Hand-over note, customer visit

The customer runs the front desks of office towers and exhibition halls. They want a humanoid reception robot with a screen in its chest. It meets visitors, turns its head, gestures, reads a card and leads the way. Its hands carry nothing. They would take 60 a year.

**Size.** Between 1.35 and 1.75 m tall, so that a standing adult can talk to it. At most 650 mm wide and 550 mm deep, for full lifts. At most 45 kg, because two people load it into a van. Screen centre 1.0 to 1.3 m above the floor.

**Floors.** Indoors, smooth, uneven by up to 8 mm, with 1:12 ramps between halls. It leads at 0.7 m/s or more. On the level it stops within 0.5 m when a foot or a stair edge appears ahead. If power fails on a ramp, it stays put.

**Power.** 24 V, 48 W mean draw, 6 hours on a charge. Their chargers have 5.5 x 2.1 mm plugs.

**People.** Children will play with it. A moving arm may press with 25 N at most at the hand. Finger gaps follow ISO 13854: 25 mm, or closed. A push of 75 N at the shoulder should not tip it. The emergency stop must halt all motion but leave the screen on. No cable may show.

**Must take.** Their touch computer, 250 x 156 x 12 mm, 24 V, VESA 75 mount, and ISO 7810 ID-1 cards.

**Service.** One technician reaches battery and boards while the robot stands.

**Money.** Build cost up to 9,000 euros each, and 25,000 euros in all for shape tooling. We build special machines: we have no laminating room, and two people for assembly.

---

**What a visitor's push and a ramp ask**

I budget 38 kg, or 373 N. A 1:12 ramp then pulls with 31 N. A 75 N push at the shoulder, 1.2 m up, overturns with 90 N m. That is the hardest demand on a base at most 550 mm deep. Six hours at 48 W take 288 Wh. A 24 V, 15 Ah lithium pack holds 360 Wh and sits low, behind the wheels.

**Two driven wheels among five casters**

Three omni wheels would let the robot move sideways. Even on a 240 mm radius, about the most that a round base of this depth allows, the tipping lines run only 120 mm from the centre, and 373 x 0.12 / 1.2 gives 37 N at the shoulder. Two driven wheels with five casters round the rim save a drive and stand a little wider. The front caster pivots stand 143 mm ahead of the middle. With the casters' 20 mm trail turned inward and the mass centre an estimated 11 mm behind the middle, the lever is 143 - 20 + 11 = 134 mm and the limit 42 N.

Seven wheels can't all touch an uneven floor if they are rigid. Each driven wheel therefore sits on a folded 4 mm steel swing arm that drops 15 mm and rises 10. A soft spring gives each tyre 64 N, which leaves about two thirds of the weight on the casters. The arm's pivot is 50 mm above the floor and 130 mm ahead of the axle, so the tyre's pull changes its load by only 50/130, or 0.38 of itself.

The gearmotor gives 0.191 N m x 30 x 0.8 = 4.6 N m, rated at 4.5. On 150 mm wheels that is 120 N for the pair, about as much as the tyres can grip, against 31 N on the ramp. At 100 rpm the robot does 0.79 m/s.

Spring-applied brakes hold 0.06 N m x 30 on each wheel, or 48 N at the floor. From full speed the robot rolls 0.12 m during a 0.15 s delay and, at the 41 kg its parts add up to, brakes in another 41 x 0.79² / (2 x 48) = 0.27 m.

**A spine, so that the covers carry nothing**

Load-bearing shells would save a column, but then no panel could come off while the robot stands. I use an 8 mm steel base plate, a folded bridge over the wheel motors, and a 40 x 40 x 2 steel column. With 75 N at the shoulder, the section at the lowest rivet nuts sees 78 N m on about 3,030 mm³, or 26 MPa. That is small for S235.

On the column sits a shoulder frame of 3 mm steel: two folded pieces, welded into a closed box. It carries both arms, the neck, the chest and the screen. Laser cutting and folding need no tool of their own. The threads are tapped in jigs, and plating follows the welding.

**Covers for 60 robots a year**

The large covers and the visor need nine shapes. The tooling money leaves under 2,800 euros for each, which rules out injection moulds. Glass fibre needs a laminating room. So skirt, hips, chest, back and bumper are vacuum-formed ABS with 3 mm walls, and the visor is formed acrylic. Chest and back share one tool. One thigh shape and one pelvis shape each serve twice, turned half round.

Forming gives one accurate face only. Outer shells come off raised tools and the deep sunk panels out of hollow ones, so two tool faces meet in their laps, with 0.6 mm between them. Head, arms, waist and knee band have undercuts, posts and sleeves. They are laser-sintered PA12 with walls of about 2.4 mm, filled and painted. Each arm shell fits the other arm when turned half round.

**Shoulders that give way**

A gearmotor on the shoulder axis would be simpler, but its solid shaft would push the elbow's wires outside. I place the motor 60.8 mm below the axis. It drives a hollow 7075 aluminium shaft through a 2:1 toothed belt, and the wires pass through the 12 mm bore.

An arm of 1.2 kg, centred 250 mm out, asks 2.9 N m. The drive gives 3.2 x 2 x 0.95 = 6 N m. Two 6804 bearings, 36 mm apart, carry the arm 129 mm outside the outer one. With a visitor leaning on it at 75 N, and its own 12 N, they see about 400 and 310 N. The belt's pull can add another 200 N to the outer one, still well below the 2 kN or so that this size bears at rest.

A friction limiter on the motor slips at 2 N m, so 4 N m at the joint. That still lifts the arm, while at twice as much even the straight arm could press with more than 25 N at the hand. Slipping, the belt pulls with 2 / 0.0143 = 140 N, against the gearhead's 360 N. The same drive pans the head at a lower current.

**Elbows and a nodding head**

The elbows need little torque and a slim joint, so each has a 12 V bus servo. A forearm of 0.4 kg, centred 150 mm out, asks 0.6 N m of the rated 2.5. A crossed roller bearing takes the bending, and the servo's horn carries only torque. The same joint tilts the head, whose axis lies near its mass centre. The arms' bones are 6 mm 7075 plate.

**Closing the finger traps**

The elbow's round cheek swings over a ledge in the forearm. Its hard faces stay 26 mm apart, with foam between. Above the forearm the housing stands 12 mm higher than the joint needs, as only 14 mm would remain otherwise. That leaves 26 mm at every bend, and a foam cuff fills all but 2 mm of it. The neck ends in a ball about the tilt axis, inside a pocket with a 2 mm gap, so no finger reaches the servo. The neck is 24 mm longer than the joint needs, since the head's rim would otherwise come within 4 to 5 mm of the collar. It keeps the rim at least 26 mm away.

**Stopping, seeing and wiring**

Six sensors in the knee band look 40° down past the skirt and see both feet and drops. They guard 0.5 m ahead, and 0.2 m beside and behind, so reversing and turning are held to 0.3 m/s. A contact strip on the rigid bumper is the last resort.

The stop button sits on the back, 875 mm up, where a press has less lever than at the shoulder. It opens two relays in series and closes the wheel brakes. The touch computer is on the logic rail and stays on. Power runs up one side of the column and signals up the other.

**Building and opening it**

Base, drives and column come first, then boards and battery. Knee band and waist slide down the column, and the hip shells close round it. The shoulder frame arrives with its belts tensioned. Arms, head, chest and back follow, and the skirt comes last.

A one-piece skirt couldn't lift off, because its top is about 226 mm wide and the hips are 292. Four panels unscrew from outside and come away horizontally. A locked hatch in the back gives quick access.

**Against the brief**

- Size: met with the arms hanging, 579 x 496 mm and about 1,570 tall.
- Mass: not settled. The parts add up to about 41 kg, above the 38 budgeted but below 45. The changes below come on top and have to be added up; to be weighed.
- Screen centre: met, 1,163 mm. The housing takes the VESA 75 computer, and the reader takes ID-1 cards.
- Uneven floor: met for the driven wheels, 10 mm up and 15 down. How the 50 mm casters take a sharp 8 mm edge is to be tested. From rest it asks 18.3 / 17 = 1.08 times their load, or 115 N with some 107 N on the front pair, about all the tyres can grip. Larger front casters, or the base with leading driven wheels described below, must cure that.
- Speed: met on the level, 0.79 m/s, but missed down a ramp, where the robot is held to 0.4 m/s so that its brakes can stop it. Stopping there from 0.7 m/s in the guarded 0.5 m, at the 45 kg that it may weigh with the ballast described below, takes 37 + 45 x 0.7² / (2 x 0.395) = 65 N, so brakes of 0.082 N m, with grip and pitching worked out anew.
- Stop on the level: under 0.4 m by calculation. How reliably the sensors see feet and edges is to be tested.
- Ramp hold: met, 48 N against 31, or 34 at 41 kg. Driving down, only 14 to 17 N is left for braking, and from 0.79 m/s it would need about 1 m to stop. Ramps are therefore marked on its map, and the controller slows it to 0.4 m/s before it drives down one. It then rolls 0.06 m during the delay and brakes in 41 x 0.4² / (2 x 14) = 0.23 m, 0.29 m in all.
- Running time: met, 360 / 48 = 7.5 h, with the customer's charging plug.
- Hand force: missed end on. With limiters that slip at 4 N m, the straight arm's own weight would help the hand's wrist end, 0.4 m out, to press with (8 + 2.9) / 0.4 = 27 N. At 2 N m the joint's 4 N m still lifts the arm, and the bent arm's wrist end, 0.28 m out, pressing square to that radius, gives (4 + 2.9) / 0.28 = 24.6 N. The elbow's servo, limited to 4 N m, presses there with (4 + 0.6) / 0.21 = 22 N. Friction scatters by more than the 0.4 N left, so each limiter is set by the force measured at the hand. Down to 1.6 N m it still lifts the arm, with 1.6 x 2 x 0.95 = 3.0 N m at the joint. But fingertips that press end on leave the shoulder a lever of only 0.19 m times the sine of the elbow's bend: at 30°, with the upper arm hanging, (4 - 0.3) / 0.095 = 39 N. The hands need sprung mounts that yield below 25 N whichever way they are pressed, each with a switch that stops the arm before the spring bottoms; their room has to be worked out.
- Finger gaps: missed in two places. The elbow's hard faces stay 26 mm apart and the head's rim at least 26 mm from the collar, but a raised arm comes within about 5 mm of the shoulder cover. Low current limits soften this, which is to be tested. The cover must be cut back to leave 25 mm. Its 50 mm opening round the 23.5 mm shaft would then let fingers in to the belt, so the cover and a guard for that opening have to be worked out together, over the arm's full travel. And when the head nods, the edge of its neck opening closes from about 21 to 9 mm beside the neck. A soft gaiter from neck to head must close that opening, and has to be worked out over the full tilt.
- Shoulder push: missed. On the casters alone the limit would be 42 N against 75. With its sprung wheels the robot begins to rock at an estimated 30 N, and a steady push from behind tips it at little more. Meeting it needs at least a 241 mm lever each way, and with swivelling casters that exceeds 550 mm of depth. So the driven wheels must carry rigidly at the front edge, with two casters on a rocking beam behind, and the robot must get shorter: with shoulders at 1.05 m and ballast up to 45 kg, or 441 N, the lever falls to 75 x 1.05 / 441 = 0.18 m. A depth of 550 mm, less 75 for the wheel, 65 for the caster's swing and some 20 for the bumper, leaves 0.195 m each way, so mass centre, sideways push and the way over 8 mm edges have to be worked out anew. This base, the hands' sprung mounts, the shoulder covers' gap, the neck's gaiter and the brakes of the upper joints aren't in the model below yet, and as each guards people, all of them hold up its release.
- Emergency stop: missed in part. The wheels brake, all motors lose power and the screen stays on, but raised arms sink, because the upper joints have no brakes. Shoulders and elbows need spring-applied ones that hold just over 2.9 and 0.6 N m; their room has to be worked out at both, as the shoulder motors end only 4 mm from the column.
- Hidden cables and standing service: met. Wires run inside shafts and covers, and the panels over battery and boards unscrew from outside.
- Cost: not costed. Shared forming tools, half-turn shells and two joint designs used three times each serve it. Parts and assembly hours against 9,000 euros, and the nine tools against 25,000, have to be priced before release.

Other trade-offs: the servos' 2.5 N m is optimistic for long use, where I expect 1 to 1.6. Several two-pin leads end on the power board. Each plug is labelled and keyed to its own socket, because a brake plugged in as the charge gauge would stay open at a stop.

design.py (build123d, millimetres) builds the pieces and their assembly, and ends with product, the parts list, where each made piece names the folder of its shop programs. Its other words: bodies: what moves as one, the first standing still; joins: how the copies of a body hold; joints: a tree, each at 0 in the pose drawn; flexible: thin and springy; stops: copies that meet at the end of a range; couples: gears, screws, belts and cables; rolls: how it runs on the floor; springs: their two ends; cables: drawn only; order: each copy with the way it comes from, and how far; show: about six seconds of the product at work; along: threaded on before the wire is fixed; in_place: wound, tied or threaded where it sits; yearly: how many are made in a year; spec: the ratings, loads, sizes and flows of such a product; drives: what moves each axis; tools: tool points with their payload. Part 1 of 5:

FILE: design.py
"""Humanoid reception robot: two driven wheels, head pan and tilt, two shoulders, two elbows. It faces -y; its left is +x."""

import math
from bisect import bisect
from functools import cache
from itertools import accumulate

from build123d import *


def oval(z, half, depth, n=2.2, x=0):
    """A row that is alike in front and behind."""
    return (z, x, half, -depth, depth, 0, n, n, 0)


# ---- Axes
TRACK, AXLE_Y, WHEEL_D, WHEEL_W = 350, -20, 150, 36
AXLE_Z = WHEEL_D / 2
SHOULDER_Z, ELBOW_Z, TILT_Z = 1200, 1010, 1424
ARM_X = 245.5

# ---- Walls and gaps
FORMED_WALL, PRINTED_WALL, SEAM, BOND = 3, 2.4, 0.4, 0.1
FORMED_STOCK = 4  # no wall comes out thicker than its sheet
LAP, FRONT_LAP, LAP_GAP = 14, 20, 0.6  # outer shells come off raised tools and deep panels out of hollow ones, so that tool faces meet in the laps
PANEL_SUNK = FORMED_WALL + LAP_GAP
PANEL_BACK, PANEL_ROOM = PANEL_SUNK + FORMED_WALL, PANEL_SUNK + FORMED_STOCK
FAR = 700

# ---- Outer bodies. A row: z, middle x, half width, front y, back y, y of the widest place, fullness in front and behind, taper to the rear.
SKIRT = (
    (50, 0, 258, -193, 291, -116, 6.5, 2.8, 0.42),
    (70, 0, 257, -193, 290, -115, 6.5, 2.8, 0.42),
    (130, 0, 243, -187, 283, -108, 5.6, 3.2, 0.53),
    (200, 0, 202, -164, 250, -86, 4.2, 3.3, 0.56),
    (260, 0, 152, -133, 186, -50, 3, 2.7, 0.36),
    (320, 0, 125, -113, 132, -16, 2.4, 2.3, 0.12),
    (370, 0, 117, -105, 110, -3, 2.2, 2.2, 0.02),
    (408, 0, 113, -102, 102, 0, 2.2, 2.2, 0),
    (422, 0, 111, -100, 100, 0, 2.2, 2.2, 0),
)
HIP = (oval(424, 108, 99), oval(436, 113, 102), oval(480, 127, 111), oval(580, 141, 121), oval(680, 146, 126), oval(750, 141, 121), oval(792, 129, 108), oval(818, 114, 93), oval(828, 106, 85))
TORSO = (
    oval(810, 112, 87), oval(865, 122, 93, 2.4), oval(915, 134, 100, 2.6), oval(980, 146, 107, 2.8), oval(1060, 158, 111, 3), oval(1110, 164, 112, 3.1), oval(1160, 169, 112, 3.2),
    oval(1200, 171, 109, 3.2), oval(1240, 162, 99, 3.1), oval(1265, 146, 84, 2.8), oval(1278, 131, 74, 2.6), oval(1293, 100, 61, 2.2), oval(1305, 66, 49, 2), oval(1314, 34, 34, 2),
)
UPPER_ARM = (oval(1068, 34, 35, 2.4, ARM_X), oval(1130, 37, 38, 2.3, 241), oval(1175, 40, 41, 2.2, 237), oval(SHOULDER_Z, 39, 42, 2.2, 235))
ELBOW = (oval(972, 35, 36, 2.8, ARM_X), oval(1030, 35, 36, 2.6, ARM_X), oval(1080, 34.5, 35.5, 2.4, ARM_X))
FOREARM = (oval(800, 25, 25, 2, ARM_X), oval(850, 32, 31, 2.1, ARM_X), oval(906, 37, 34, 2.3, ARM_X), oval(970, 40, 35, 2.7, ARM_X), oval(ELBOW_Z, 40, 35, 3.2, ARM_X))
HEAD_Z, HEAD_HALF, HEAD_R, EAR_X = 1453, 127, 119, 109

# ---- Skirt, knee, hips and waist. Edges are (x, z), as seen from the front.
BUMPER, BUMPER_Z, BUMPER_LEAN, BUMPER_R, BUMPER_LEDGE = (0, 0, 261, -195, 293, -115, 6.3, 2.8, 0.42), 44, 1.5, 6, 15
STRIP_Z, STRIP_H, STRIP_T, STRIP_LEAD, STRIP_HOLE = 1, 19, 4, (-70, 13), 6  # the contact strip and its lead; z from the bumper's lower edge
HEM_Z, KNEE_Z, KNEE_H, WAIST_Z, WAIST_TOP = 70, 422, 28, 818, 928
SKIRT_TOP, HIP_FOOT, HIP_TOP = KNEE_Z - KNEE_H / 2 - SEAM, KNEE_Z + KNEE_H / 2 + BOND, WAIST_Z - BOND
SKIRT_EDGE = ((15, 415), (15, 380), (30, 240), (56, 152), (107, 64))
SKIRT_REAR_EDGE = ((57, 415), (93, 64))
THIGH_EDGE = ((14, 428), (15, 455), (23, 565), (38, 667), (57, 726))
THIGH_TOP = ((97, 760), (135, 820))
KNEE_BAND, KNEE_SPIGOT, WAIST_SPIGOT, SPIGOT_H = (111, 98.5), (104, 94), (104, 83), 8
SONAR_D, SONAR_PITCH, SONAR_L = 16, 24, 13
SONAR_PLAY = 0.5  # takes up the 0.2 by which the pitches of heads and sleeves scatter
SONAR_TURNS = (0, 143, -143)  # two watch where the tail swings
# Six area sensors look down from the knee band, past the skirt, and see both a drop and a foot
FLOOR_TURNS, FLOOR_DIP, FLOOR_SUNK = [s * turn for turn in (35, 102, 165) for s in (1, -1)], 40, 2
FLOOR_SENSOR_D, FLOOR_SENSOR_L, FLOOR_SLEEVE = 12, 24, 2
DEPTH_CAMERA, DEPTH_Z, POD_Y, POD_FRONT, POD_ROOT = (180, 34, 20), 848, -100, (192, 30), (206, 52)
DEPTH_SCREWS = [(s * 30, POD_Y + 27) for s in (1, -1)]
STOP_D, STOP_Z = 22, 875  # IEC 60947 22 mm operator, low enough that pressing it doesn't rock the robot
BUTTON_PAD, BUTTON_Y, RELEASE_AT = (100, 46), 97, (35, 0)
HUB_WALL, SPOKE, HUB_SET, HUB_PLAY = 4, 3, 3, 1.6  # the play takes an EN 10219 tube's 0.5, its coat and the print's 0.3
HEM_SCREW_Z, FRONT_SCREW_X, FLANK_SCREW_Y, REAR_SCREW_X, SKIRT_TIE_Z = 86, 100, (-100, 160), 66, 398
HIP_SCREW_Z, PELVIS_SCREW_X = (446, 772), 22
INSERT_PAD, HANGER_W, HANGER_T, TONGUE_W, TONGUE_TOP = (17, 10, 14), 24, 4, 30, 1060

# ---- Rear lobe
HATCH_W, HATCH_H, HATCH_Z, HATCH_LAP, HATCH_SWING = 104, 112, 276, 6, 141
HINGE_Y, HINGE_Z, KNUCKLE_D, KNUCKLE_W, HINGE_PIN = 122, 346, 9, 20, (3, 40)
LOCK_Y, LOCK_Z, LOCK_SLOPE, LOCK_D, LOCK_SEAT = 205, 244, 50, 16, 7
LOCK_L, LOCK_GRIP, LOCK_CAM = 14, 9, 37
PANEL_W, PANEL_H, PANEL_Y, PANEL_Z, PANEL_T = 92, 56, 254, 126, 2
ROCKER, GAUGE, RESET = (28, 22, 20), (40, 16, 12), (12, 12, 16)
ROCKER_AT, GAUGE_AT, RESET_AT, JACK_AT = (-25, 0), (19, 13), (8, -13), (30, -13)

# ---- Torso
ARCH_TOP, ARCH_FOOT, ARCH_END = 919, (96, 879), (135, 866)
COLLAR_LOW, COLLAR_END, COLLAR_TOP, LIP = 1263, (112, 1302), 1311, 6
COWL_ROOT, COWL_LEAN = (150, 1208), 15
COWL_ROWS = ((0, 1, 1), (28, 0.93, 1.01), (58, 0.85, 1), (90, 0.73, 0.95), (126, 0.52, 0.8))  # outward, share of the root's depth and height
COWL_ARCH, COWL_ARCH_R, COWL_PIT, COWL_TIP = (236, 1204), 43, (164, 1132), (262, 1278)
SCREEN_Y, SCREEN_Z, SCREEN_LEAN = -154, 1163, 18
TABLET, TABLET_VIEW, VESA = (250, 156, 12), (223, 125), 75  # 10.1 inch, VESA 75
BEZEL, BEZEL_ROOT, BEZEL_ROOT_Y, BEZEL_R = (280, 170), (246, 182), -40, 7
BEZEL_TOP = SCREEN_Z + BEZEL[1] / 2 * math.cos(math.radians(SCREEN_LEAN))
SCREEN_POSTS = [(s * 71, z) for z in (1096, 1185) for s in (1, -1)]
CHEST_WINDOW, CHEST_WINDOW_Z = (170, 130), 1150
MIC, MIC_Y, MIC_PITCH, MIC_PORT = (120, 10, 4), -106, 32, (16, 6)
CARD_SLOT, CARD_Z = (70, 16), 1031
UPPER_RIB, LOWER_RIB, POST_D, RIB_SPIGOT = (100, 1190), (72, 1052), 14, 12
CHEST_RIB, CHEST_RIB_HALF = (100, 1154), 60

# ---- Arms
CUP_TOP, CUP_FLOOR, CUP_MOUTH, CUP_SCREW_Z = 1078, 1071, (32, 33, 2.4), 1053
SOFT_CUFF, SOFT_CUFF_WALL, SOFT_CUFF_H = (69, 71, 32), 8, 24
FINGER_GAP = 25  # ISO 13854
SOFT_LEDGE = (78, 69, 32)
CHEEK_X, CHEEK_R, PLUG_D, PLUG_T = 223.8, 32, 24, 6
LEDGE_X, LEDGE_DROP = CHEEK_X + 2 * SEAM, CHEEK_R + 1 + FINGER_GAP
RING_Z, RING_H, RING_MOUTH, CUFF = 906, 12, (34.2, 31.4, 2.3), 4.5
SHOULDER_SCREW_UP, ELBOW_SCREW_UP, SCREW_WELL = 26, 11, 8
WRIST_Z, WRIST_D, WRIST_H = 811, 40, 13
HAND_W, HAND_L, HAND_FRONT, GUARD_W, GUARD_T = 86, 98, -32, 12, 3.5
HAND_SIDE = ((HAND_FRONT, -WRIST_H, 14), (HAND_FRONT, -WRIST_H - HAND_L, 17), (6, -WRIST_H - HAND_L, 17), (25, -WRIST_H, 12))
PAD, PAD_T, PAD_Z = 40, 2, -66
HAND_SCREWS, HAND_SET = (-27, -41), 1.6

# ---- Head. Heights are taken from its middle.
VISOR_W, VISOR_H, VISOR_Z, VISOR_BOW, VISOR_CORNER, VISOR_T, VISOR_LEDGE = 168, 110, -9, 150, 38, 2, 5
CROWN_UP, CROWN_LEAN, CROWN_OPENING = 92, 19, 124
CROWN_LAND = 0.9  # the rim ends in a land, as a feather edge doesn't sinter
LENS_D, LENS_Z = 9, 73
NECK_SLOT, NECK_D, NECK_FLARE, NECK_FLOOR = (160, 82), 72, 79, 2
# The neck ends in a ball about the tilt axis. The slot is a pocket whose roof keeps an even gap to it; both drops are from the axis
BALL_R, BALL_GAP, BALL_DROP, ROOF_DROP, TILT_RANGE = 54, 2, 24, 27.5, 15
EAR_D, EAR_RING_H, EAR_BORE, EAR_H, EAR_SLOT, EAR_SCREW_R, EAR_FLOOR = 121, 11, 104, 29, (43, 46), 45, 3
FINGER_R, FINGER_W, FINGER_CATCH = 34, 10, 0.8
SPEAKER_D, SPEAKER_HOLE = 50, 45
FACE_SCREWS = [(s * x, z) for x, z in ((61, -62), (32, 53)) for s in (1, -1)]

# ---- Chassis
PLATE_T, SHEET_T, SWING_T = 8, 3, 4
EDGE_BREAK = 0.3  # cut on the base plate's rim, bays and tapped holes, which are drawn square
DECK_Z = HEM_Z + PLATE_T
PLATE_SIDE = ((150, -183, 400), (252, -173, 62), (241, -45, 400), (189, 97, 600), (105, 235, 200), (46, 280, 80))
DRIVE_BAY = ((16, -68, 6), (141, -68, 3), (141, -101, 6), (197, -101, 14), (197, 61, 14), (141, 61, 6), (141, 30, 3), (16, 30, 6))
# Five casters stand as far out as they can swivel inside the bumper: x, y, and the turn of the plate
CASTERS = [*((s * x, y, s * turn) for x, y, turn in ((197, -143, 22), (148, 101, 26)) for s in (1, -1)), (0, 249, 0)]
CASTER_PLATE, CASTER_PITCH, CASTER_T, CASTER_D, CASTER_W, CASTER_TRAIL = 50, 38, 2.5, 50, 20, 20
BUMPER_SCREWS = [(s * x, y) for x, y in ((65, -175), (233, -66), (212, 12), (127, 182), (52, 264)) for s in (1, -1)]
BLOCK_PAD, BLOCK_SCREW_IN, BLOCK_HOLE, BLOCK_WASHER = (28, 14, 15), 21, 5.5, (12, 4.3, 1.6)  # the wide holes set a block to its shell
LEAD_HOLE = (STRIP_LEAD[0], 232)
GEARHEAD, GEARMOTOR_L, GEARHEAD_PCD, GEARHEAD_PILOT = 80, 105, 94, 34
BRAKE_D, BRAKE_L = 45, 22
AXLE_D, AXLE_SHOULDER, AXLE_L, WHEEL_HUB, WASHER_T = 12, 11, 39, 29, 3
GEARHEAD_X = (TRACK - WHEEL_W) / 2 - AXLE_SHOULDER
KEY, KEY_SEAT, KEY_WAY = (4, 4, 20), 2.5, 1.8  # DIN 6885 A 4 x 4 x 20
# The pivot lies 50 above the floor and 130 ahead of the tyre, so that the tyre's pull changes its load by 0.38 of itself.
PIVOT_Y, PIVOT_Z, PIVOT_D = -130, -25, 8  # y and z from the axle
SWING_INNER, SWING_NOSE, SWING_HEEL, SWING_FLOOR, SWING_TOP = 84, -141, -50, -43, -11
BLOCK_X, BLOCK_L, BLOCK_W, BLOCK_TOP, BLOCK_PITCH = (SWING_INNER + SWING_T + GEARHEAD_X) / 2, 55.5, 25, 30, 30
BLOCK_PIN_Z, BLOCK_THREAD = HEM_Z - AXLE_Z - PIVOT_Z, (9.5, 11)
BUSH_D, BUSH_L, BUSH_FLANGE, BUSH_TIGHT = 10, 10, (15, 1), 0.03  # s7 in H7
SPRING_X, SPRING_Y, SPRING_SLOT = 127, PIVOT_Y / 2, (19, 13)
# A soft spring of 65 N: with the drive's weight each wheel presses with 64 N, and still with 56 N at full droop. The casters keep two thirds of the weight.
SPRING_D, SPRING_WIRE, SPRING_COILS, SPRING_FREE = 22, 1.8, 6, 64
SPRING_Z = AXLE_Z + SWING_FLOOR + SWING_T
SPRING_FITTED = HEM_Z - SPRING_Z
POST_STEM, POST_STOP, POST_H, POST_THREAD = 12, 47, 50, (14, 17)
SWING_RANGE = [-6.65, 4.3]  # the wheel drops 15 and rises 10
BRIDGE_T, BRIDGE_W, BRIDGE_H, BRIDGE_LEGS, BRIDGE_FOOT = 4, 120, 66, (-70, 87), 33
BRIDGE_SCREWS = [(s * 42, y) for y in (BRIDGE_LEGS[0] - 22, BRIDGE_LEGS[1] + 22) for s in (1, -1)]
BATTERY, BATTERY_Y, STRAP_T, STRAP_W, STRAP_HALF, BATTERY_PAD = (130, 90, 104), 170, 2, 44, 94, 3
PAD_FITTED, PAD_SIZE, TRAY_LIP = 2, (80, 40), 50
BATTERY_Z = DECK_Z + STRAP_T + PAD_FITTED
BATTERY_TOP = BATTERY_Z + BATTERY[2]
STRAP_SCREWS = [(s * 84, k * 12) for k in (1, -1) for s in (1, -1)]

# ---- Column and trays
COLUMN, COLUMN_WALL, COLUMN_R, COLUMN_Y, COLUMN_TOP = 40, 2, 4, 25, 1140
SLEEVE_D, SLEEVE_WALL, RIVET_D, RIVET_HEAD, RIVET_L = 10, 1.5, 6, 7, 8
FOOT, FOOT_T, FOOT_PITCH = 104, 6, 80
FOOT_Z = DECK_Z + BRIDGE_H
COLUMN_Z = FOOT_Z + FOOT_T
COLUMN_FRONT, COLUMN_BACK = COLUMN_Y - COLUMN / 2, COLUMN_Y + COLUMN / 2
LOOM_X, TIE_W, TIE_T, TIE_HEIGHTS = 29, 4.8, 1.3, (520, 640, 760)
WAIST_SCREW_Z, FRAME_BOLTS = 834, (1066, 1125)
TRAY, TRAY_Z, TRAY_SCREWS = (140, 190), 254, (-88, 88)
DRIVER, DRIVER_AT, CONVERTER, CONVERTER_Y, LUG, LUG_T = (58, 80, 24), (36, 32), (50, 62, 24), -50, 5, 3
BOARD_T, STANDOFF = 1.6, 10
POWER_BOARD, POWER_PITCH, POWER_Y, FUSE_PEG, FUSE_PEG_D = (134, 100), (124, 90), 32, (-40, -19.4), 2.4
SENSOR_BOARD, SENSOR_PITCH, SENSOR_Y = (124, 56), (114, 46), -52

# ---- Shoulder frame
FRAME_X, FRAME_TOP, FRAME_FOOT, FRAME_TAIL = 120, 1240, 942, 85
FRAME_FLOOR, FRAME_FRONT = 1080, -71
FRAME_WINDOW, FRAME_WINDOW_Z = (170, 70), 1177
FRONT_WINDOW, FLOOR_WINDOW, FLOOR_WINDOW_AT = ((101, 1104, 10), (101, 1165, 10), (62, 1165, 10), (62, 1222, 10)), (62, 70), (69, -10)
MOTION_BOARD, MOTION_PITCH, MOTION_Z = (150, 90), (140, 80), 993
AMPLIFIER, AMPLIFIER_AT, USB_HUB, USB_HUB_AT, USB_PITCH = (34, 54, 16), (-37, 1092), (30, 112, 56), (-53, 1010), 12
USB_PORTS = {name: (0, (k - 4) * USB_PITCH) for k, name in enumerate(("controller", "depth camera", "supply", "card reader", "tablet", "microphones", "amplifier", "head camera", "spare"))}
BRACKET_Z, BRACKET_W = 1046, 74
READER, READER_Y, READER_SCREWS = (74, 68, 26), -103, [(s * 28, -55) for s in (1, -1)]
COWL_POSTS = [(s * x, y) for x, y in ((30, 22), (34, -20)) for s in (1, -1)]  # the lower pair stands wider, clear of the belt's free runs
COLLAR_POSTS = [tuple(Vector(35.5, 0).rotate(Axis.Z, turn))[:2] for turn in (35, 140, 220)]

# ---- Belt drive of both shoulders and the head pan; z from the outer face of its wall
BEARING_BORE, BEARING_D, BEARING_W = 20, 32, 7  # 6804
# Each bearing has one tight ring, pressed on the bench: the outer bearing's on the shaft, the inner bearing's in the housing. The two then slide together.
JOURNAL_D, TAIL_D = BEARING_BORE + 0.01, BEARING_BORE - 0.02  # k5 and g6
OUTER_SEAT_D, INNER_SEAT_D = BEARING_D + 0.01, BEARING_D - 0.02  # H7 and N7
INNER_LAND, OUTER_LAND, LEAD_IN = 23.5, 29, 0.5
HOUSING_L, HOUSING_D, HOUSING_FLANGE, HOUSING_FLANGE_T, HOUSING_PILOT, HOUSING_PCD = 43, 40, 58, 8, 36, 47
STOP_SCREWS, HOUSING_SCREWS = [(s * HOUSING_PCD / 2, 0) for s in (1, -1)], [(0, s * HOUSING_PCD / 2) for s in (1, -1)]
SHAFT_BORE, SHAFT_TAIL, HUB_Z, HUB_D, HUB_T, HUB_PCD, HUB_PILOT, HUB_PILOT_H = 12, 4, 97, 46, 8, 36, 16, 4
CLIP_GROOVE, CLIP_SLOT, CLIP_T = 19, 1.3, 1.2  # DIN 471 20 x 1.2
BELT_PITCH, BELT_W, BELT_T, BELT_Z, BELT_CENTRES = 5, 9, 1.5, 7.5, 60.8  # HTD 260-5M; when the limiter slips it pulls with 140 N, 12 from the gearhead's face
SMALL_TEETH, LARGE_TEETH, PULLEY_Z, PULLEY_W, PULLEY_HUB = 18, 36, 6.5, 11, 12
GROOVE_DEPTH, GROOVE_R, GROOVE_FLANK, TOOTH_TIP_R, PULLEY_BORE = 2.2, 1.6, 6, 0.5, JOURNAL_D + 0.03  # HTD 5M groove
MOTOR_D, MOTOR_L, MOTOR_PILOT, MOTOR_PCD, MOTOR_SHAFT, MOTOR_SHAFT_L = 42, 96, 25, 35, 12, 29
# The motor's pulley runs on the hub of a torque limiter. A disc spring presses two linings on its flanges with 208 N, and they slip at 2 N m.
LIMITER_D, LIMITER_SEAT, LIMITER_FLATS, LIMITER_PLAY, LIMITER_PITCH = 34, 20, 18, 0.1, 1  # M20 x 1
LINING_T, THRUST_T, DISC_T, DISC_H, LIMITER_NUT, END_WASHER, END_THREAD = 1, 1.5, 1, 1.7, (26, 6), (16, 4.3, 1.5), 10
SLIP_FACES, FLANGE_T = (6, 18), 1
LIMITER_Z, LIMITER_TOP, THRUST_Z = SLIP_FACES[0] - LINING_T - THRUST_T, MOTOR_SHAFT_L + 0.5, SLIP_FACES[1] + LINING_T
MOTOR_PLATE, MOTOR_WINDOW, TENSION = ((33.5, 20, 4), (33.5, -8, 4), (18, -22, 6)), MOTOR_D + 1, 2
TENSION_SCREWS = [(s * 27.5, y) for y in (-1, 13) for s in (1, -1)]
STOP_LUG_W, STOP_LUG_R, STOP_LUG_Z, STOP_TURNS = 12, 14, 3, (-32, 32, 0)
HOME_R, HOME_SCREW_R, HOME_SENSOR, MAGNET, PAN_MOTOR_TURN = 20, 33, (10, 19, 4.5), (4, 2), 55

# ---- Servo joint of both elbows and the head tilt; z from the face of the horn
SERVO, SERVO_AXIS, SERVO_TOP, SERVO_EARS, EAR_T, EAR_PITCH = (40, 20, 40), 10, -6, -15.5, 2.5, (48, 10)
HORN_D, HORN_T, HORN_PCD, HORN_PILOT, STUB_HOLE = 23, 4, 14, 6, 3.2
SPAR_T, SPAR_W, CARRIER_W = 6, 22, 42
HOLDER_D, HOLDER_TOP, HOLDER_FLOOR, HOLDER_CHANNEL, HOLDER_PITCH, STUB_L = 42, 7.7, -5, 22, (10, 33), 10
HOLDER_FOOT, HOLDER_THREAD = SERVO_EARS + SPAR_T, (7, 8)
ROLLER_D, ROLLER_W, ROLLER_LAND = 36, 8, 31  # crossed roller bearing CRBH 208
ROLLER_FIT, STUB_SHORT = ROLLER_D + 0.01, 0.1  # H7; holder and stub are shorter than the rings, so that cap and horn clamp them
CAP_D, CAP_FOOT, CAP_TOP, CAP_RELIEF, CAP_PITCH = 46, 2, 9, 1.5, 1  # M42 x 1
SPAR_X = FRAME_X + HUB_Z
HORN_X = SPAR_X + SPAR_T + STUB_L
SPAR_HEAD, SPAR_TAB, SPAR_TAPER = 38, 26, 125
COUPLER, COUPLER_Z, COUPLER_SCREWS = (30, 13, 7), 1135, [(s * 5, 0) for s in (1, -1)]
PLUG_WAY, PLUG_WAY_Y = (6, 12), 13.5  # passes a JST PH 4 plug
TAP_DEPTH, DRILL_DEPTH = 7.5, 9.5
YOKE_Z, YOKE_X, YOKE = FRAME_TOP + HUB_Z + NECK_FLOOR, -25, (45, 104)
TILT_HORN_X = YOKE_X + HOLDER_FOOT
WEB_Y, WEB_W, WEB_Z, LEG_Z, LEG_EYE = -60, 76, (-69, 86), (-7, 56), 13
FORK_X, FORK_Z, WEB_WINDOW_Z = (54, 68), (-52, -40), 34
EYE_BOARD, EYE_PITCH = (110, 44), (22, 32)
CAMERA_PITCH = 22

# ---- Keyed sockets on the boards, by the middle of their pins
POWER_SOCKETS = {
    "battery": (-21, -22), "main switch": (-57, -12), "charger": (-15, -42), "left wheel": (8, -36), "right wheel": (22, -36), "converter": (36, -36), "trunk": (57, 8),
    "left brake": (-50, 44), "sensors": (-35, 44), "stop": (-18, 44), "reset": (22, 44), "gauge": (36, 44), "right brake": (50, 44),
    "release": (12.5, 44), "left enable": (-60, 25), "right enable": (60, 24),
}
SENSOR_SOCKETS = {
    "bus": (-42, 22), "sonar 3": (-22, 22), "sonar 1": (0, 22), "sonar 2": (22, 22), "supply": (42, 22),
    "floor 6": (-42, -21), "floor 4": (-28, -21), "floor 2": (-14, -21), "strip": (0, -21), "floor 1": (14, -21), "floor 3": (28, -21), "floor 5": (42, -21),
}
CHANNELS = {"left": -43.5, "head": 0, "right": 43.5}
MOTION_SOCKETS = {
    "trunk": (48, -36), "servo supply": (30, -36), "wheel bus": (-32, -37), "tablet": (64, 14), "hub": (56, 4), "amplifier": (-56, 4), "eyes": (-64, 14),
    **{f"{channel} {load}": (x + offset, 37) for channel, x in CHANNELS.items() for load, offset in (("home", -16), ("motor", -1.2), ("servo", 14.9))},
}
CONTROLLER_AT, EYE_SOCKET, EYE_X, EYE_R = (0, -21), (0, -8), 36, 13
# Mouths of the sockets in bought units: width, height, depth
USB_A, DC_JACK, JST_XH4, JST_PH4, JST_GH4 = (12.5, 5.2, 8), (6.3, 9), (12.4, 5.8, 7), (9.9, 4.6, 5), (6.4, 4.3, 4)

# ---- Standard parts: clearance holes (ISO 273 medium), pitches, heads (diameter, height, socket), lock nuts (across flats, hexagon, overall)
CLEAR = {3: 3.4, 4: 4.5, 5: 5.5, 6: 6.6, 8: 9}
PITCH = {3: 0.5, 4: 0.7, 5: 0.8, 6: 1, 8: 1.25}
HEADS = {
    "ISO4762": {3: (5.5, 3, 2.5), 4: (7, 4, 3), 5: (8.5, 5, 4), 6: (10, 6, 5), 8: (13, 8, 6)},
    "ISO7380": {3: (5.7, 1.65, 2), 4: (7.6, 2.2, 2.5), 5: (9.5, 2.75, 3)},
    "ISO10642": {3: (6.72, 1.86, 2), 4: (8.96, 2.48, 2.5)},
}
LOCK_NUTS = {6: (10, 5.2, 7), 8: (13, 6.8, 9.2)}
STANDOFF_D, SUNK_D = 4.2, 6.8
UP, DOWN, LEFT, RIGHT, FRONT, REAR = (0, 0, 1), (0, 0, -1), (1, 0, 0), (-1, 0, 0), (0, -1, 0), (0, 1, 0)
ON, UNDER = (Align.CENTER, Align.CENTER, Align.MIN), (Align.CENTER, Align.CENTER, Align.MAX)

SCREEN_PLANE = Plane((0, SCREEN_Y, SCREEN_Z), LEFT, Vector(FRONT).rotate(Axis.X, -SCREEN_LEAN))
COWL_PLANE = Plane((COWL_ROOT[0], 0, COWL_ROOT[1]), REAR, Vector(LEFT).rotate(Axis.Y, -COWL_LEAN))
CROWN_PLANE = Plane.XY.rotated((CROWN_LEAN, 0, 0)).offset(CROWN_UP)
LOCK_PLANE = Plane((0, LOCK_Y, LOCK_Z), RIGHT, Vector(REAR).rotate(Axis.X, LOCK_SLOPE))
PANEL_PLANE = Plane((0, PANEL_Y, PANEL_Z), RIGHT, REAR)
STOP_PLANE = Plane((0, BUTTON_Y, STOP_Z), LEFT, REAR)


# ======== Outlines and patterns


def grid(across, along, x=0, y=0):
    return [(x + s * across / 2, y + k * along / 2) for k in (1, -1) for s in (1, -1)]


def bolt_circle(pcd, x=0, y=0):
    """Four places on a circle, on its diagonals."""
    return grid(pcd / math.sqrt(2), pcd / math.sqrt(2), x, y)


def both_sides(corners):
    return [*corners, *((-c[0], *c[1:]) for c in corners[::-1])]


def outline(*corners):
    """A face through corners (x, y), or (x, y, radius) where they are rounded."""
    points, ends, edges = [Vector(*c[:2]) for c in corners], [], []
    for k, (p, corner) in enumerate(zip(points, corners)):
        a, b = (points[k - 1] - p).normalized(), (points[(k + 1) % len(points)] - p).normalized()
        radius, half = corner[2] if len(corner) > 2 else 0, math.radians(a.get_angle(b)) / 2
        ends.append((p + a * radius / math.tan(half), p + b * radius / math.tan(half)))
        if radius:
            edges.append(Edge.make_three_point_arc(ends[-1][0], p + (a + b).normalized() * (radius / math.sin(half) - radius), ends[-1][1]))
    return upright(edges + [Edge.make_line(ends[k - 1][1], ends[k][0]) for k in range(len(ends))])


def upright(edges):
    face = Face(Wire.combine(edges)[0])
    return face if face.normal_at().Z > 0 else -face


def bent(thickness, *path):
    """The section of a sheet along a middle line with square corners; each bend's inner radius is one thickness."""
    points, sides = [Vector(*p) for p in path], ([], [])
    ways = [(b - a).normalized() for a, b in zip(points, points[1:])]
    for k, p in enumerate(points):
        a, b = ways[max(k - 1, 0)], ways[min(k, len(ways) - 1)]
        turn = round(a.cross(b).Z)
        for side, corners in zip((1, -1), sides):
            q = p + Vector(UP).cross(a + b if turn else a) * side * thickness / 2
            corners.append((q.X, q.Y, thickness * abs(turn) * (1 if turn == side else 2)))
    return outline(*sides[0], *sides[1][::-1])


def panel_outline(edge, lap=0, flare=None):
    """A symmetric face whose side starts straight and flows on in tangent arcs; flare adds an arc after a corner."""
    points = [Vector(x + lap, z) for x, z in edge]
    side = [Edge.make_line(*points[:2])]
    for p in points[2:]:
        side.append(Edge.make_tangent_arc(side[-1] @ 1, side[-1] % 1, p))
    if flare:
        side.append(Edge.make_three_point_arc(points[-1], *((x + lap, z) for x, z in flare)))
    return upright([*side, *(e.mirror(Plane.YZ) for e in side), *(Edge.make_line(p, (-p.X, p.Y)) for p in (side[0] @ 0, side[-1] @ 1))])


def oval_face(half, depth, n=2.2, less=0):
    return Face(hoop(ring(oval(0, half - less, depth - less, n))))


def inset(face, by):
    return Face(face.outer_wire().offset_2d(-by))


# ======== Sculpted bodies


def row_at(rows, share):
    """The row at a share of the way up the outline, on a curve through the rows that never overshoots them."""
    steps = [math.hypot(b[0] - a[0], max(abs(v - u) for u, v in zip(a[2:4], b[2:4]))) for a, b in zip(rows, rows[1:])]
    rates = [[(v - u) / h for u, v in zip(a, b)] for a, b, h in zip(rows, rows[1:], steps)]
    slopes = [rates[0], *([2 * p * q / (p + q) if p * q > 0 else 0 for p, q in zip(a, b)] for a, b in zip(rates, rates[1:])), rates[-1]]
    run = [0, *accumulate(steps)]
    k = min(max(bisect(run, share * run[-1]) - 1, 0), len(steps) - 1)
    h, t = steps[k], (share * run[-1] - run[k]) / steps[k]
    return [(1 + 2 * t) * (1 - t) ** 2 * a + t * (1 - t) ** 2 * h * p + t * t * (3 - 2 * t) * b + t * t * (t - 1) * h * q for a, b, p, q in zip(rows[k], rows[k + 1], slopes[k], slopes[k + 1])]


def ring(row, count=16):
    """Evenly spaced points round a row, count to a side."""
    z, x, half, front, back, mid, n_front, n_back, taper = row
    fine = []
    for k in range(401):
        turn = -math.pi / 2 * math.cos(k * math.pi / 400)
        v, rear = math.sin(turn), turn > 0
        width = abs(math.cos(turn)) ** (2 / (n_back if rear else n_front)) * (1 - rear * taper * (math.hypot(v, 0.2) - 0.2))
        fine.append(complex(half * width, mid + v * (back - mid if rear else mid - front)))
    run = [0, *accumulate(abs(b - a) for a, b in zip(fine, fine[1:]))]
    spots = [(bisect(run, s := run[-1] * (k + 0.5) / count) - 1, s) for k in range(count)]
    side = [fine[i] + (fine[i + 1] - fine[i]) * (s - run[i]) / (run[i + 1] - run[i]) for i, s in spots]
    return [Vector(x - p.real, p.imag, z) for p in side[::-1]] + [Vector(x + p.real, p.imag, z) for p in side]


def hoop(points):
    return Wire([Edge.make_spline(points, periodic=True, parameters=list(range(len(points) + 1)))])


@cache
def skin(rows, depth=0, count=22, levels=26):
    """The solid that lies depth under the outside of a body."""
    hoops = []
    for k in range(levels + 1):
        below, here, above = (ring(row_at(rows, (k + step) / levels), count) for step in (-0.3, 0, 0.3))
        normals = [(here[(i + 1) % len(here)] - here[i - 1]).cross(above[i] - below[i]).normalized() for i in range(len(here))]
        if k in (0, levels):
            normals = [Vector(n.X, n.Y) / (1 - n.Z**2) for n in normals]
        hoops.append(hoop([p - n * depth for p, n in zip(here, normals)]))
    return Solid.make_loft(hoops)


@cache
def limb(rows, depth=0, count=10, levels=30):
    """The same for an arm's link, whose last row is closed by a ball about its hinge."""
    rows = [oval(z, half - depth, back - depth, n, x) for z, x, half, _, back, _, n, _, _ in rows]
    z, x, half, _, radius, _, n, _, _ = rows[-1]
    turns = [math.radians(a) for a in (15, 30, 45, 58, 70, 80, 86)]
    rows += [oval(z + radius * math.sin(t), half * math.cos(t) ** (2 / n), radius * math.cos(t), n, x) for t in turns]
    return Solid.make_loft([hoop(ring(row_at(rows, k / levels), count)) for k in range(levels + 1)])


@cache
def skull(depth=0):
    """The same for the head, about its own middle: a ball with a flat for each ear."""
    with BuildPart() as ball:
        with BuildSketch(Plane.XY.rotated((-80, 0, 0))):
            Ellipse(HEAD_HALF - depth, HEAD_R - depth)
            Rectangle(2 * (EAR_X - depth), HEAD_HALF, align=(Align.CENTER, Align.MIN), mode=Mode.INTERSECT)
        revolve(axis=Axis.X)
    return ball.part


def on_skin(rows, start, way, depth=0):
    """The plane that touches a body, or what lies depth under it, where a line from inside leaves it."""
    at, normal = max(skin(rows, depth).find_intersection_points(Axis(start, way)), key=lambda hit: hit[0].dot(Vector(way)))
    return Plane(at, Vector(UP).cross(normal), normal)


# ======== Seats of the shells' countersunk screws, at the flanks, behind and under the laps

HEM_SEATS = {
    "Front": [on_skin(SKIRT, (s * FRONT_SCREW_X, 0, HEM_SCREW_Z), FRONT, PANEL_SUNK) for s in (1, -1)],
    "Rear": [on_skin(SKIRT, (s * REAR_SCREW_X, 0, HEM_SCREW_Z), REAR, PANEL_SUNK) for s in (1, -1)],
    **{side: [on_skin(SKIRT, (0, y, HEM_SCREW_Z), way) for y in FLANK_SCREW_Y] for side, way in (("Left", LEFT), ("Right", RIGHT))},
}
SKIRT_SEATS = [seat for seats in HEM_SEATS.values() for seat in seats]
SKIRT_TIES = [on_skin(SKIRT, (0, 0, SKIRT_TIE_Z), way) for way in (LEFT, RIGHT)]
THIGH_SEATS = [on_skin(HIP, (0, 0, z), way) for z in HIP_SCREW_Z for way in (LEFT, RIGHT)]
PELVIS_SEATS = [Plane(Rot(0, 0, turn) * on_skin(HIP, (s * PELVIS_SCREW_X, 0, HIP_SCREW_Z[0]), FRONT, PANEL_SUNK).location) for turn in (0, 180) for s in (1, -1)]
HIP_SEATS = PELVIS_SEATS + THIGH_SEATS


def on_knee(turn):
    return on_skin((oval(SKIRT_TOP, *KNEE_BAND), oval(HIP_FOOT, *KNEE_BAND)), (0, 0, KNEE_Z), Vector(FRONT).rotate(Axis.Z, turn))


SONAR_PLANES = [on_knee(turn).offset(-SONAR_L - 1) for turn in SONAR_TURNS]
FLOOR_PLANES = [Plane(on_knee(turn).offset(-FLOOR_SUNK).location * Rot(FLOOR_DIP, 0, 0)) for turn in FLOOR_TURNS]


def level(seat, z):
    """The level place under a seat; its x points inward."""
    return Plane((seat.origin.X, seat.origin.Y, z), (-seat.z_dir.X, -seat.z_dir.Y, 0), UP)


def insert_pads(rows, sunk, seats, z, size=INSERT_PAD):
    """Upright pads that follow the inside of a shell behind its screws."""
    with BuildPart() as pads:
        with Locations([level(seat, z) for seat in seats]):
            Box(2 * size[0], *size[1:], align=ON)
        add(skin(rows, sunk + FORMED_WALL + BOND), mode=Mode.INTERSECT)
    return pads.part


# ======== Skirt: two sides that lap over a front and a rear panel. Each unscrews from outside and comes off sideways while the robot stands, for battery and boards.


def bumper_hoop(z, depth):
    points, less = ring((z, *BUMPER[1:]), 22), depth + BUMPER_LEAN * z / (HEM_Z - BUMPER_Z)
    return hoop([p - (points[(k + 1) % len(points)] - points[k - 1]).cross(Vector(UP)).normalized() * less for k, p in enumerate(points)])


def bumper_body(depth=0):
    body = Solid.make_loft([bumper_hoop(z, depth) for z in (0, HEM_Z - BUMPER_Z - depth)])
    return body.fillet(BUMPER_R - depth, body.edges().group_by(Axis.Z)[-1])


def bumper_opening():
    """It leaves a ledge under the base plate, notched for the wheels and the casters."""
    with BuildSketch() as opening:
        add(inset(outline(*both_sides(PLATE_SIDE)), BUMPER_LEDGE))
        mirror(add(outline(*DRIVE_BAY)), Plane.YZ)
        with Locations([Location((x, y), turn) for x, y, turn in CASTERS]):
            RectangleRounded(CASTER_PLATE + 2, CASTER_PLATE + 2, 7)
    return opening.face()


def make_bumper():
    with BuildPart() as bumper:
        add(bumper_body())
        add(bumper_body(FORMED_WALL), mode=Mode.SUBTRACT)
        with BuildSketch():
            add(bumper_opening())
        extrude(amount=FAR, mode=Mode.SUBTRACT)
        with Locations(BUMPER_SCREWS):
            Hole(CLEAR[4] / 2)
        with BuildSketch(Plane.XZ), Locations(STRIP_LEAD):
            Circle(STRIP_HOLE / 2)
        extrude(amount=-FAR, mode=Mode.SUBTRACT)
    return bumper.part


@cache
def make_left_skirt():
    with BuildPart() as side:
        with BuildSketch(Plane.XY.offset(HEM_Z + SEAM)):
            Rectangle(FAR, FAR, align=(Align.MIN, Align.CENTER))
        extrude(amount=SKIRT_TOP - HEM_Z - SEAM)
        extrude(Plane.XZ * panel_outline(SKIRT_EDGE), FAR, FRONT, mode=Mode.SUBTRACT)
        extrude(Plane.XZ * outline(*both_sides(SKIRT_REAR_EDGE)), FAR, REAR, mode=Mode.SUBTRACT)
        add(skin(SKIRT), mode=Mode.INTERSECT)
        add(skin(SKIRT, FORMED_WALL), mode=Mode.SUBTRACT)
        with Locations(SKIRT_TIES[0], *HEM_SEATS["Left"]):
            CounterSinkHole(CLEAR[3] / 2, SUNK_D / 2, 2 * FORMED_WALL, 90)
    return side.part


def other_hand(piece):
    with BuildPart() as mirrored:
        mirror(piece, Plane.YZ)
    return mirrored.part


def make_right_skirt():
    return other_hand(make_left_skirt())


def make_skirt_front():
    with BuildPart() as panel:
        with BuildSketch(Plane.XZ):
            add(panel_outline(SKIRT_EDGE, FRONT_LAP))
            add(outline(*both_sides(((FAR, HEM_Z + SEAM), (FAR, SKIRT_TOP)))), mode=Mode.INTERSECT)
        extrude(amount=FAR)
        add(skin(SKIRT, PANEL_SUNK), mode=Mode.INTERSECT)
        add(skin(SKIRT, PANEL_BACK), mode=Mode.SUBTRACT)
        with Locations(HEM_SEATS["Front"]):
            CounterSinkHole(CLEAR[3] / 2, SUNK_D / 2, 2 * FORMED_WALL, 90)
    return panel.part


def skirt_rear_outline():
    with BuildSketch() as panel:
        add(outline(*both_sides([(x + LAP, z) for x, z in SKIRT_REAR_EDGE])))
        add(outline(*both_sides(((FAR, HEM_Z + SEAM), (FAR, SKIRT_TOP)))), mode=Mode.INTERSECT)
        with Locations((0, HATCH_Z)):
            RectangleRounded(HATCH_W, HATCH_H, 8, mode=Mode.SUBTRACT)
        with Locations((0, PANEL_Z)):
            RectangleRounded(PANEL_W, PANEL_H, 8, mode=Mode.SUBTRACT)
    return panel.face()


def make_skirt_rear():
    with BuildPart() as panel:
        extrude(Plane.XZ * skirt_rear_outline(), FAR, REAR)
        add(skin(SKIRT, PANEL_SUNK), mode=Mode.INTERSECT)
        add(skin(SKIRT, PANEL_BACK), mode=Mode.SUBTRACT)
        with Locations(HEM_SEATS["Rear"]):
            CounterSinkHole(CLEAR[3] / 2, SUNK_D / 2, 2 * FORMED_WALL, 90)
    return panel.part


def block_screws(seats):
    return [tuple(level(seat, 0).from_local_coords((BLOCK_SCREW_IN, 0)))[:2] for seat in seats]


def skirt_block(seats, outward, sunk):
    """A strip that is screwed down on the base plate and backs the hem, with a pad for the insert of each skirt screw."""
    places = block_screws(seats)
    with BuildPart() as block:
        with BuildSketch(Plane.XY.offset(DECK_Z)):
            add(outline(*places, *(tuple(seat.origin + Vector(outward) * reach)[:2] for seat, reach in ((seats[1], 0), (seats[1], FAR), (seats[0], FAR), (seats[0], 0)))))
        extrude(amount=BLOCK_PAD[2])
        add(skin(SKIRT, sunk + 2 * FORMED_WALL), mode=Mode.SUBTRACT)
        with Locations([level(seat, DECK_Z) for seat in seats]):
            Box(2 * BLOCK_PAD[0], *BLOCK_PAD[1:], align=ON)
        add(skin(SKIRT, sunk + FORMED_WALL + BOND), mode=Mode.INTERSECT)
        with Locations(seats):
            Hole(2, FORMED_WALL + 8)
        with Locations(places):
            Hole(BLOCK_HOLE / 2)
    return block.part


def make_front_block():
    return skirt_block(HEM_SEATS["Front"], FRONT, PANEL_SUNK)


def make_left_block():
    return skirt_block(HEM_SEATS["Left"], LEFT, 0)


def make_right_block():
    return other_hand(make_left_block())


def make_rear_block():
    return skirt_block(HEM_SEATS["Rear"], REAR, PANEL_SUNK)


def make_switch_panel():
    with BuildPart() as panel:
        with BuildSketch(PANEL_PLANE.offset(-PANEL_T)):
            RectangleRounded(PANEL_W + 8, PANEL_H + 8, 12)
        extrude(amount=FAR)
        add(skin(SKIRT, PANEL_BACK + BOND), mode=Mode.INTERSECT)
        with BuildSketch(PANEL_PLANE):
            RectangleRounded(PANEL_W, PANEL_H, 8)
        extrude(amount=FAR, mode=Mode.SUBTRACT)
        with BuildSketch(PANEL_PLANE):
            for place, size in ((ROCKER_AT, ROCKER), (GAUGE_AT, GAUGE), (RESET_AT, RESET)):
                with Locations(place):
                    Rectangle(size[0] + 0.2, size[1] + 0.2)
            with Locations(JACK_AT):
                Circle(4.15)
        extrude(amount=-PANEL_T, mode=Mode.SUBTRACT)
    return panel.part


def make_hatch():
    with BuildPart() as hatch:
        with BuildSketch(Plane.XZ), Locations((0, HATCH_Z)):
            RectangleRounded(HATCH_W + 2 * HATCH_LAP, HATCH_H + 2 * HATCH_LAP, 12)
        extrude(amount=-FAR)
        add(skin(SKIRT), mode=Mode.INTERSECT)
        # Knuckles
        with BuildSketch(*(Plane.YZ.offset(x) for x in (KNUCKLE_W / 2 + SEAM, -HINGE_PIN[1] / 2))), Locations((HINGE_Y + 1, HINGE_Z - 7)):
            SlotCenterPoint((0, 0), (-1, 7), KNUCKLE_D)
        extrude(amount=(HINGE_PIN[1] - KNUCKLE_W) / 2 - SEAM)
        add(skin(SKIRT, PANEL_SUNK - BOND), mode=Mode.SUBTRACT)
        with Locations(Plane.YZ * Pos(HINGE_Y, HINGE_Z)):
            Hole(HINGE_PIN[0] / 2 + 0.15)
        # Seat of the lock
        with Locations(LOCK_PLANE):
            Cylinder(LOCK_D / 2 + 5, LOCK_SEAT, align=UNDER)
            Hole(LOCK_D / 2 + 0.15)
    return hatch.part


def make_hatch_hinge():
    with BuildPart() as hinge:
        with BuildSketch(Plane.YZ), Locations((HINGE_Y, HINGE_Z)):
            Circle(KNUCKLE_D / 2)
            add(outline((0, -KNUCKLE_D / 2 + 1), (1, 3), (-10, 22), (-20, 22), (-20, -KNUCKLE_D / 2 + 1)))
            Circle(HINGE_PIN[0] / 2 + BOND / 2, mode=Mode.SUBTRACT)
        extrude(amount=KNUCKLE_W / 2, both=True)
        add(skin(SKIRT, PANEL_SUNK - BOND), mode=Mode.SUBTRACT)
    return hinge.part


# ======== Knee, hips and waist


def column_hub(z, height):
    """A loose sleeve with three pairs of spokes; its screw draws it against the back of the column."""
    with BuildPart() as hub:
        with BuildSketch(Plane.XY.offset(z)), Locations((0, COLUMN_Y)):
            with Locations((0, -HUB_PLAY / 2)):
                RectangleRounded(COLUMN + 2 * HUB_WALL, COLUMN + 2 * HUB_WALL + HUB_PLAY, COLUMN_R)
            with GridLocations(1, COLUMN - 2 * SPOKE, 1, 2):
                Rectangle(FAR, SPOKE)
            with GridLocations(COLUMN - 2 * SPOKE, 1, 2, 1):
                Rectangle(SPOKE, FAR, align=(Align.CENTER, Align.MIN))
            with Locations((0, -HUB_PLAY / 2)):
                RectangleRounded(COLUMN + HUB_PLAY, COLUMN + HUB_PLAY, COLUMN_R - 1, mode=Mode.SUBTRACT)
        extrude(amount=height)
        chamfer(hub.faces().sort_by(Axis.Z)[0].inner_wires()[0].edges(), 1)
    return hub.part


def hub_slot(z):
    """The slot in which a hub is set to height, and the way to its screw."""
    with BuildPart() as room:
        for width, depth in ((CLEAR[4], -HUB_WALL), (SCREW_WELL + 1, FAR)):
            with BuildSketch(Plane((0, COLUMN_BACK + HUB_WALL, z), UP, REAR)):
                SlotCenterToCenter(HUB_SET, width)
            extrude(amount=depth)
    return room.part


def make_knee_band():
    low = KNEE_Z - KNEE_H / 2
    with BuildPart() as band:
        extrude(Pos(0, 0, low - SPIGOT_H) * oval_face(*KNEE_SPIGOT), KNEE_H + 2 * SPIGOT_H, UP)
        extrude(Pos(0, 0, low) * oval_face(*KNEE_BAND), KNEE_H, UP)
        extrude(oval_face(*KNEE_SPIGOT, less=PRINTED_WALL), FAR, UP, mode=Mode.SUBTRACT)
        extrude(Pos(0, 0, low + PRINTED_WALL) * oval_face(*KNEE_BAND, less=PRINTED_WALL), KNEE_H - 2 * PRINTED_WALL, UP, mode=Mode.SUBTRACT)
        add(column_hub(KNEE_Z - 10, 20) & Solid.extrude(oval_face(*KNEE_BAND, less=1), (0, 0, FAR)))
        add(hub_slot(KNEE_Z), mode=Mode.SUBTRACT)
        # Pads for the screws of the skirt's sides, the thighs and the pelvis panels
        add(insert_pads(SKIRT, 0, SKIRT_TIES, low - INSERT_PAD[2]))
        for sunk, seats in ((0, THIGH_SEATS[:2]), (PANEL_SUNK, PELVIS_SEATS)):
            add(insert_pads(HIP, sunk, seats, low + KNEE_H + 1))
        with Locations(SKIRT_TIES + HIP_SEATS[:6]):
            Hole(2, FORMED_WALL + 8)
        # Sleeves of the sonar heads
        with BuildPart():
            with BuildSketch(*SONAR_PLANES):
                SlotCenterToCenter(SONAR_PITCH, SONAR_D + 4)
            extrude(amount=SONAR_L + 1)
            extrude(oval_face(*KNEE_BAND, less=1), FAR, UP, mode=Mode.INTERSECT)
        with Locations(SONAR_PLANES), GridLocations(SONAR_PITCH, 1, 2, 1):
            Cylinder((SONAR_D + SONAR_PLAY) / 2, FAR, align=ON, mode=Mode.SUBTRACT)
        # Sleeves that aim the floor sensors, each with a shoulder and a way for the plug
        with BuildPart():
            with Locations(FLOOR_PLANES):
                Cylinder(FLOOR_SENSOR_D / 2 + FLOOR_SLEEVE, 2 * (FLOOR_SENSOR_L + FLOOR_SLEEVE))
            extrude(oval_face(*KNEE_BAND, less=1), FAR, UP, mode=Mode.INTERSECT)
        for d, depth in ((FLOOR_SENSOR_D + SEAM, FLOOR_SENSOR_L), (FLOOR_SENSOR_D - 3, FLOOR_SENSOR_L + FLOOR_SLEEVE)):
            with Locations([plane.offset(-depth) for plane in FLOOR_PLANES]):
                Cylinder(d / 2, 2 * FLOOR_SENSOR_L, align=ON, mode=Mode.SUBTRACT)
    return band.part

def make_thigh():
    with BuildPart() as thigh:
        with BuildSketch(Plane.XZ):
            add(outline((1, HIP_FOOT), (FAR, HIP_FOOT), (FAR, HIP_TOP), (1, HIP_TOP)))
            add(panel_outline(THIGH_EDGE, 0, THIGH_TOP), mode=Mode.SUBTRACT)
        extrude(amount=FAR, both=True)
        add(skin(HIP), mode=Mode.INTERSECT)
        add(skin(HIP, FORMED_WALL), mode=Mode.SUBTRACT)
        with Locations(THIGH_SEATS[::2]):
            CounterSinkHole(CLEAR[3] / 2, SUNK_D / 2, 2 * FORMED_WALL, 90)
    return thigh.part


def pelvis_outline():
    face = panel_outline(THIGH_EDGE, LAP, THIGH_TOP)
    return face.fillet_2d(LAP, [v for v in face.vertices() if math.isclose(v.Y, THIGH_EDGE[-1][1])])


def make_pelvis():
    with BuildPart() as pelvis:
        with BuildSketch(Plane.XZ.offset(SEAM / 2)):
            add(outline(*both_sides(((FAR, HIP_FOOT), (FAR, HIP_TOP)))))
            add(pelvis_outline(), mode=Mode.INTERSECT)
        extrude(amount=FAR)
        add(skin(HIP, PANEL_SUNK), mode=Mode.INTERSECT)
        add(skin(HIP, PANEL_BACK), mode=Mode.SUBTRACT)
        with Locations(PELVIS_SEATS[:2]):
            CounterSinkHole(CLEAR[3] / 2, SUNK_D / 2, 2 * FORMED_WALL, 90)
    return pelvis.part


def make_waist():
    sunk, (width, depth, height) = FORMED_WALL + SEAM, DEPTH_CAMERA
    pod = Plane((0, POD_Y, DEPTH_Z), LEFT, FRONT)
    with BuildPart() as waist:
        with Locations((0, 0, WAIST_Z)):
            Box(FAR, FAR, WAIST_TOP - WAIST_Z, align=ON)
        add(skin(TORSO, sunk), mode=Mode.INTERSECT)
        # Pod of the depth camera
        with BuildPart() as bezel:
            for plane, size in ((pod, POD_FRONT), (pod.offset(-78), POD_ROOT)):
                with BuildSketch(plane):
                    SlotOverall(*size)
            loft()
            fillet(bezel.edges().group_by(Axis.Y)[0], 3)
        # Pad of the stop button and the brake release
        with BuildPart() as pad:
            with BuildSketch(STOP_PLANE):
                SlotOverall(*BUTTON_PAD)
            extrude(amount=-BUTTON_Y / 2)
            fillet(pad.edges().group_by(Axis.Y)[-1], 2)
        extrude(Pos(0, 0, WAIST_Z) * oval_face(*WAIST_SPIGOT), SPIGOT_H, DOWN)
        add(skin(TORSO, sunk + PRINTED_WALL).split(Plane.XY.offset(WAIST_Z + PRINTED_WALL)), mode=Mode.SUBTRACT)
        extrude(Pos(0, 0, WAIST_Z + PRINTED_WALL) * oval_face(*WAIST_SPIGOT, less=4), FAR, DOWN, mode=Mode.SUBTRACT)
        with BuildSketch(pod.offset(-4)):
            SlotOverall(width + 6, height + 6)
        extrude(amount=-depth)
        with BuildSketch(pod), Locations((0, -SEAM / 2)):
            SlotOverall(width + 2 * SEAM, height + SEAM)
        extrude(amount=-depth - 1, mode=Mode.SUBTRACT)
        with Locations(pod.offset(-depth)):
            Hole(8, 5)
        with Locations([(x, y, DEPTH_Z + height / 2) for x, y in DEPTH_SCREWS]):
            Hole(CLEAR[3] / 2, 4)
        # Seats of both buttons
        with BuildSketch(STOP_PLANE.offset(-FORMED_WALL)):
            SlotOverall(*(size - 2 * FORMED_WALL for size in BUTTON_PAD))
        extrude(amount=-BUTTON_Y / 2, mode=Mode.SUBTRACT)
        with Locations(STOP_PLANE):
            Hole(STOP_D / 2 + 0.15, FORMED_WALL)
        for more, under in ((0.2, 0), (4, PANEL_T)):
            with Locations(STOP_PLANE.offset(-under)), Locations(RELEASE_AT):
                Box(RESET[0] + more, RESET[1] + more, FORMED_WALL, align=UNDER, mode=Mode.SUBTRACT)
        # Hub on the column
        add(column_hub(WAIST_SCREW_Z - 11, 22) & skin(TORSO, sunk + 1))
        add(hub_slot(WAIST_SCREW_Z), mode=Mode.SUBTRACT)
        # Hangers for the top screws of the thighs
        foot = HIP_SCREW_Z[1] - INSERT_PAD[2] / 2 - 1
        with BuildPart():
            with Locations((0, 0, foot)):
                Box(FAR, HANGER_W, WAIST_Z + 1 - foot, align=ON)
            add(skin(HIP, PANEL_ROOM), mode=Mode.INTERSECT)
            add(skin(HIP, PANEL_ROOM + HANGER_T), mode=Mode.SUBTRACT)
        add(insert_pads(HIP, 0, THIGH_SEATS[2:], foot))
        with Locations(THIGH_SEATS[2:]):
            Hole(2, FORMED_WALL + 8)
        # Notches of the seam tongues
        with Locations((0, 0, WAIST_TOP - LAP)):
            Box(FAR, TONGUE_W + SEAM, FAR, align=ON, mode=Mode.SUBTRACT)
    return waist.part


def make_seam_tongue():
    """It stands in a notch of the waist, and lines up the edges of chest and back from behind."""
    sunk = FORMED_WALL + SEAM
    with BuildPart() as tongue:
        with Locations((FAR / 2, 0, WAIST_TOP - LAP)):
            Box(FAR, TONGUE_W + LAP, 2 * LAP)
        add(skin(TORSO, sunk + PRINTED_WALL + BOND), mode=Mode.INTERSECT)
        with Locations((FAR / 2, 0, WAIST_TOP - LAP)):
            Box(FAR, TONGUE_W, TONGUE_TOP - WAIST_TOP + LAP, align=ON)
        add(skin(TORSO, sunk), mode=Mode.INTERSECT)
        add(skin(TORSO, sunk + 2 * PRINTED_WALL), mode=Mode.SUBTRACT)
    return tongue.part


# ======== Torso


def neckline(lower=0):
    """What the collar takes of the torso, seen from the front."""
    with BuildSketch() as cut:
        with BuildLine():
            x, z = COLLAR_END
            arc = ThreePointArc((-x, z - lower), (0, COLLAR_LOW - lower), (x, z - lower))
            Polyline(arc @ 1, (x, COLLAR_TOP), (-x, COLLAR_TOP), arc @ 0)
        make_face()
    return cut.face()


def torso_outline():
    """Chest and back, seen from the front: the arch over the waist, the slanted arm openings and the neckline."""
    armhole = [(p.X, p.Z) for p in (COWL_PLANE.from_local_coords((0, v)) for v in (-130, 94))]
    with BuildSketch() as torso:
        with BuildLine():
            arch = TangentArc((0, ARCH_TOP), ARCH_FOOT, tangent=(1, 0))
            TangentArc(ARCH_FOOT, ARCH_END, tangent=arch % 1)
            Polyline(ARCH_END, (armhole[0][0], ARCH_END[1]), *armhole, (0, armhole[1][1]))
            mirror(about=Plane.YZ)
        make_face()
        add(neckline(), mode=Mode.SUBTRACT)
    return torso.face()


@cache
def torso_half():
    with BuildPart() as half:
        extrude(Plane.XZ.offset(SEAM / 2) * torso_outline(), FAR, FRONT)
        add(skin(TORSO), mode=Mode.INTERSECT)
        add(skin(TORSO, FORMED_WALL), mode=Mode.SUBTRACT)
    return half.part


CHEST_SCREWS = grid(2 * CHEST_RIB[0], 2 * CHEST_RIB_HALF, 0, CHEST_RIB[1])


def chest_openings():
    with BuildSketch() as openings:
        with Locations((0, CHEST_WINDOW_Z)):
            RectangleRounded(*CHEST_WINDOW, 12)
        with Locations((0, CARD_Z)):
            RectangleRounded(*CARD_SLOT, 3.5)
        with Locations(CHEST_SCREWS):  # behind the screen housing
            Circle(RIB_SPIGOT / 2)
    return openings.sketch


def back_openings():
    with BuildSketch() as openings:
        with Locations(both_sides((UPPER_RIB, LOWER_RIB))):
            Circle(RIB_SPIGOT / 2)
        with Locations((0, MOTION_Z)), GridLocations(1, 14, 1, 4):  # vents
            SlotOverall(70, 7)
    return openings.sketch


def make_chest():
    with BuildPart() as chest:
        add(torso_half())
        extrude(Plane.XZ * chest_openings(), FAR, FRONT, mode=Mode.SUBTRACT)
    return chest.part


def make_back():  # formed on the chest's tool and turned round
    with BuildPart() as back:
        add(torso_half())
        extrude(Plane.XZ * back_openings(), FAR, FRONT, mode=Mode.SUBTRACT)
    return back.part


def shell_rib(foot, half):
    """A strip that is bonded into chest or back, with two sunk posts down to the frame. Their spigots find the shell's routed holes."""
    with BuildPart() as rib:
        with Locations(foot):
            Box(2 * half + 24, 20, FAR, align=ON)
        add(skin(TORSO, 2 * FORMED_WALL), mode=Mode.SUBTRACT)
        with Locations(foot), GridLocations(2 * half, 1, 2, 1):
            Cylinder(POST_D / 2, FAR, align=ON)
        add(skin(TORSO, FORMED_WALL + BOND), mode=Mode.INTERSECT)
        with BuildPart():
            with Locations(foot), GridLocations(2 * half, 1, 2, 1):
                Cylinder((RIB_SPIGOT - SEAM) / 2, FAR, align=ON)
            add(skin(TORSO, SEAM), mode=Mode.INTERSECT)
        with Locations(foot.offset(HUB_WALL)), GridLocations(2 * half, 1, 2, 1):
            Cylinder(SCREW_WELL / 2, FAR, align=ON, mode=Mode.SUBTRACT)
            Hole(CLEAR[3] / 2)
    return rib.part


def back_rib(x, z):
    return shell_rib(Plane((0, COLUMN_BACK + SHEET_T, z), RIGHT, REAR), x)


def make_left_chest_rib():
    return shell_rib(Plane((CHEST_RIB[0], FRAME_FRONT, CHEST_RIB[1]), UP, FRONT), CHEST_RIB_HALF)
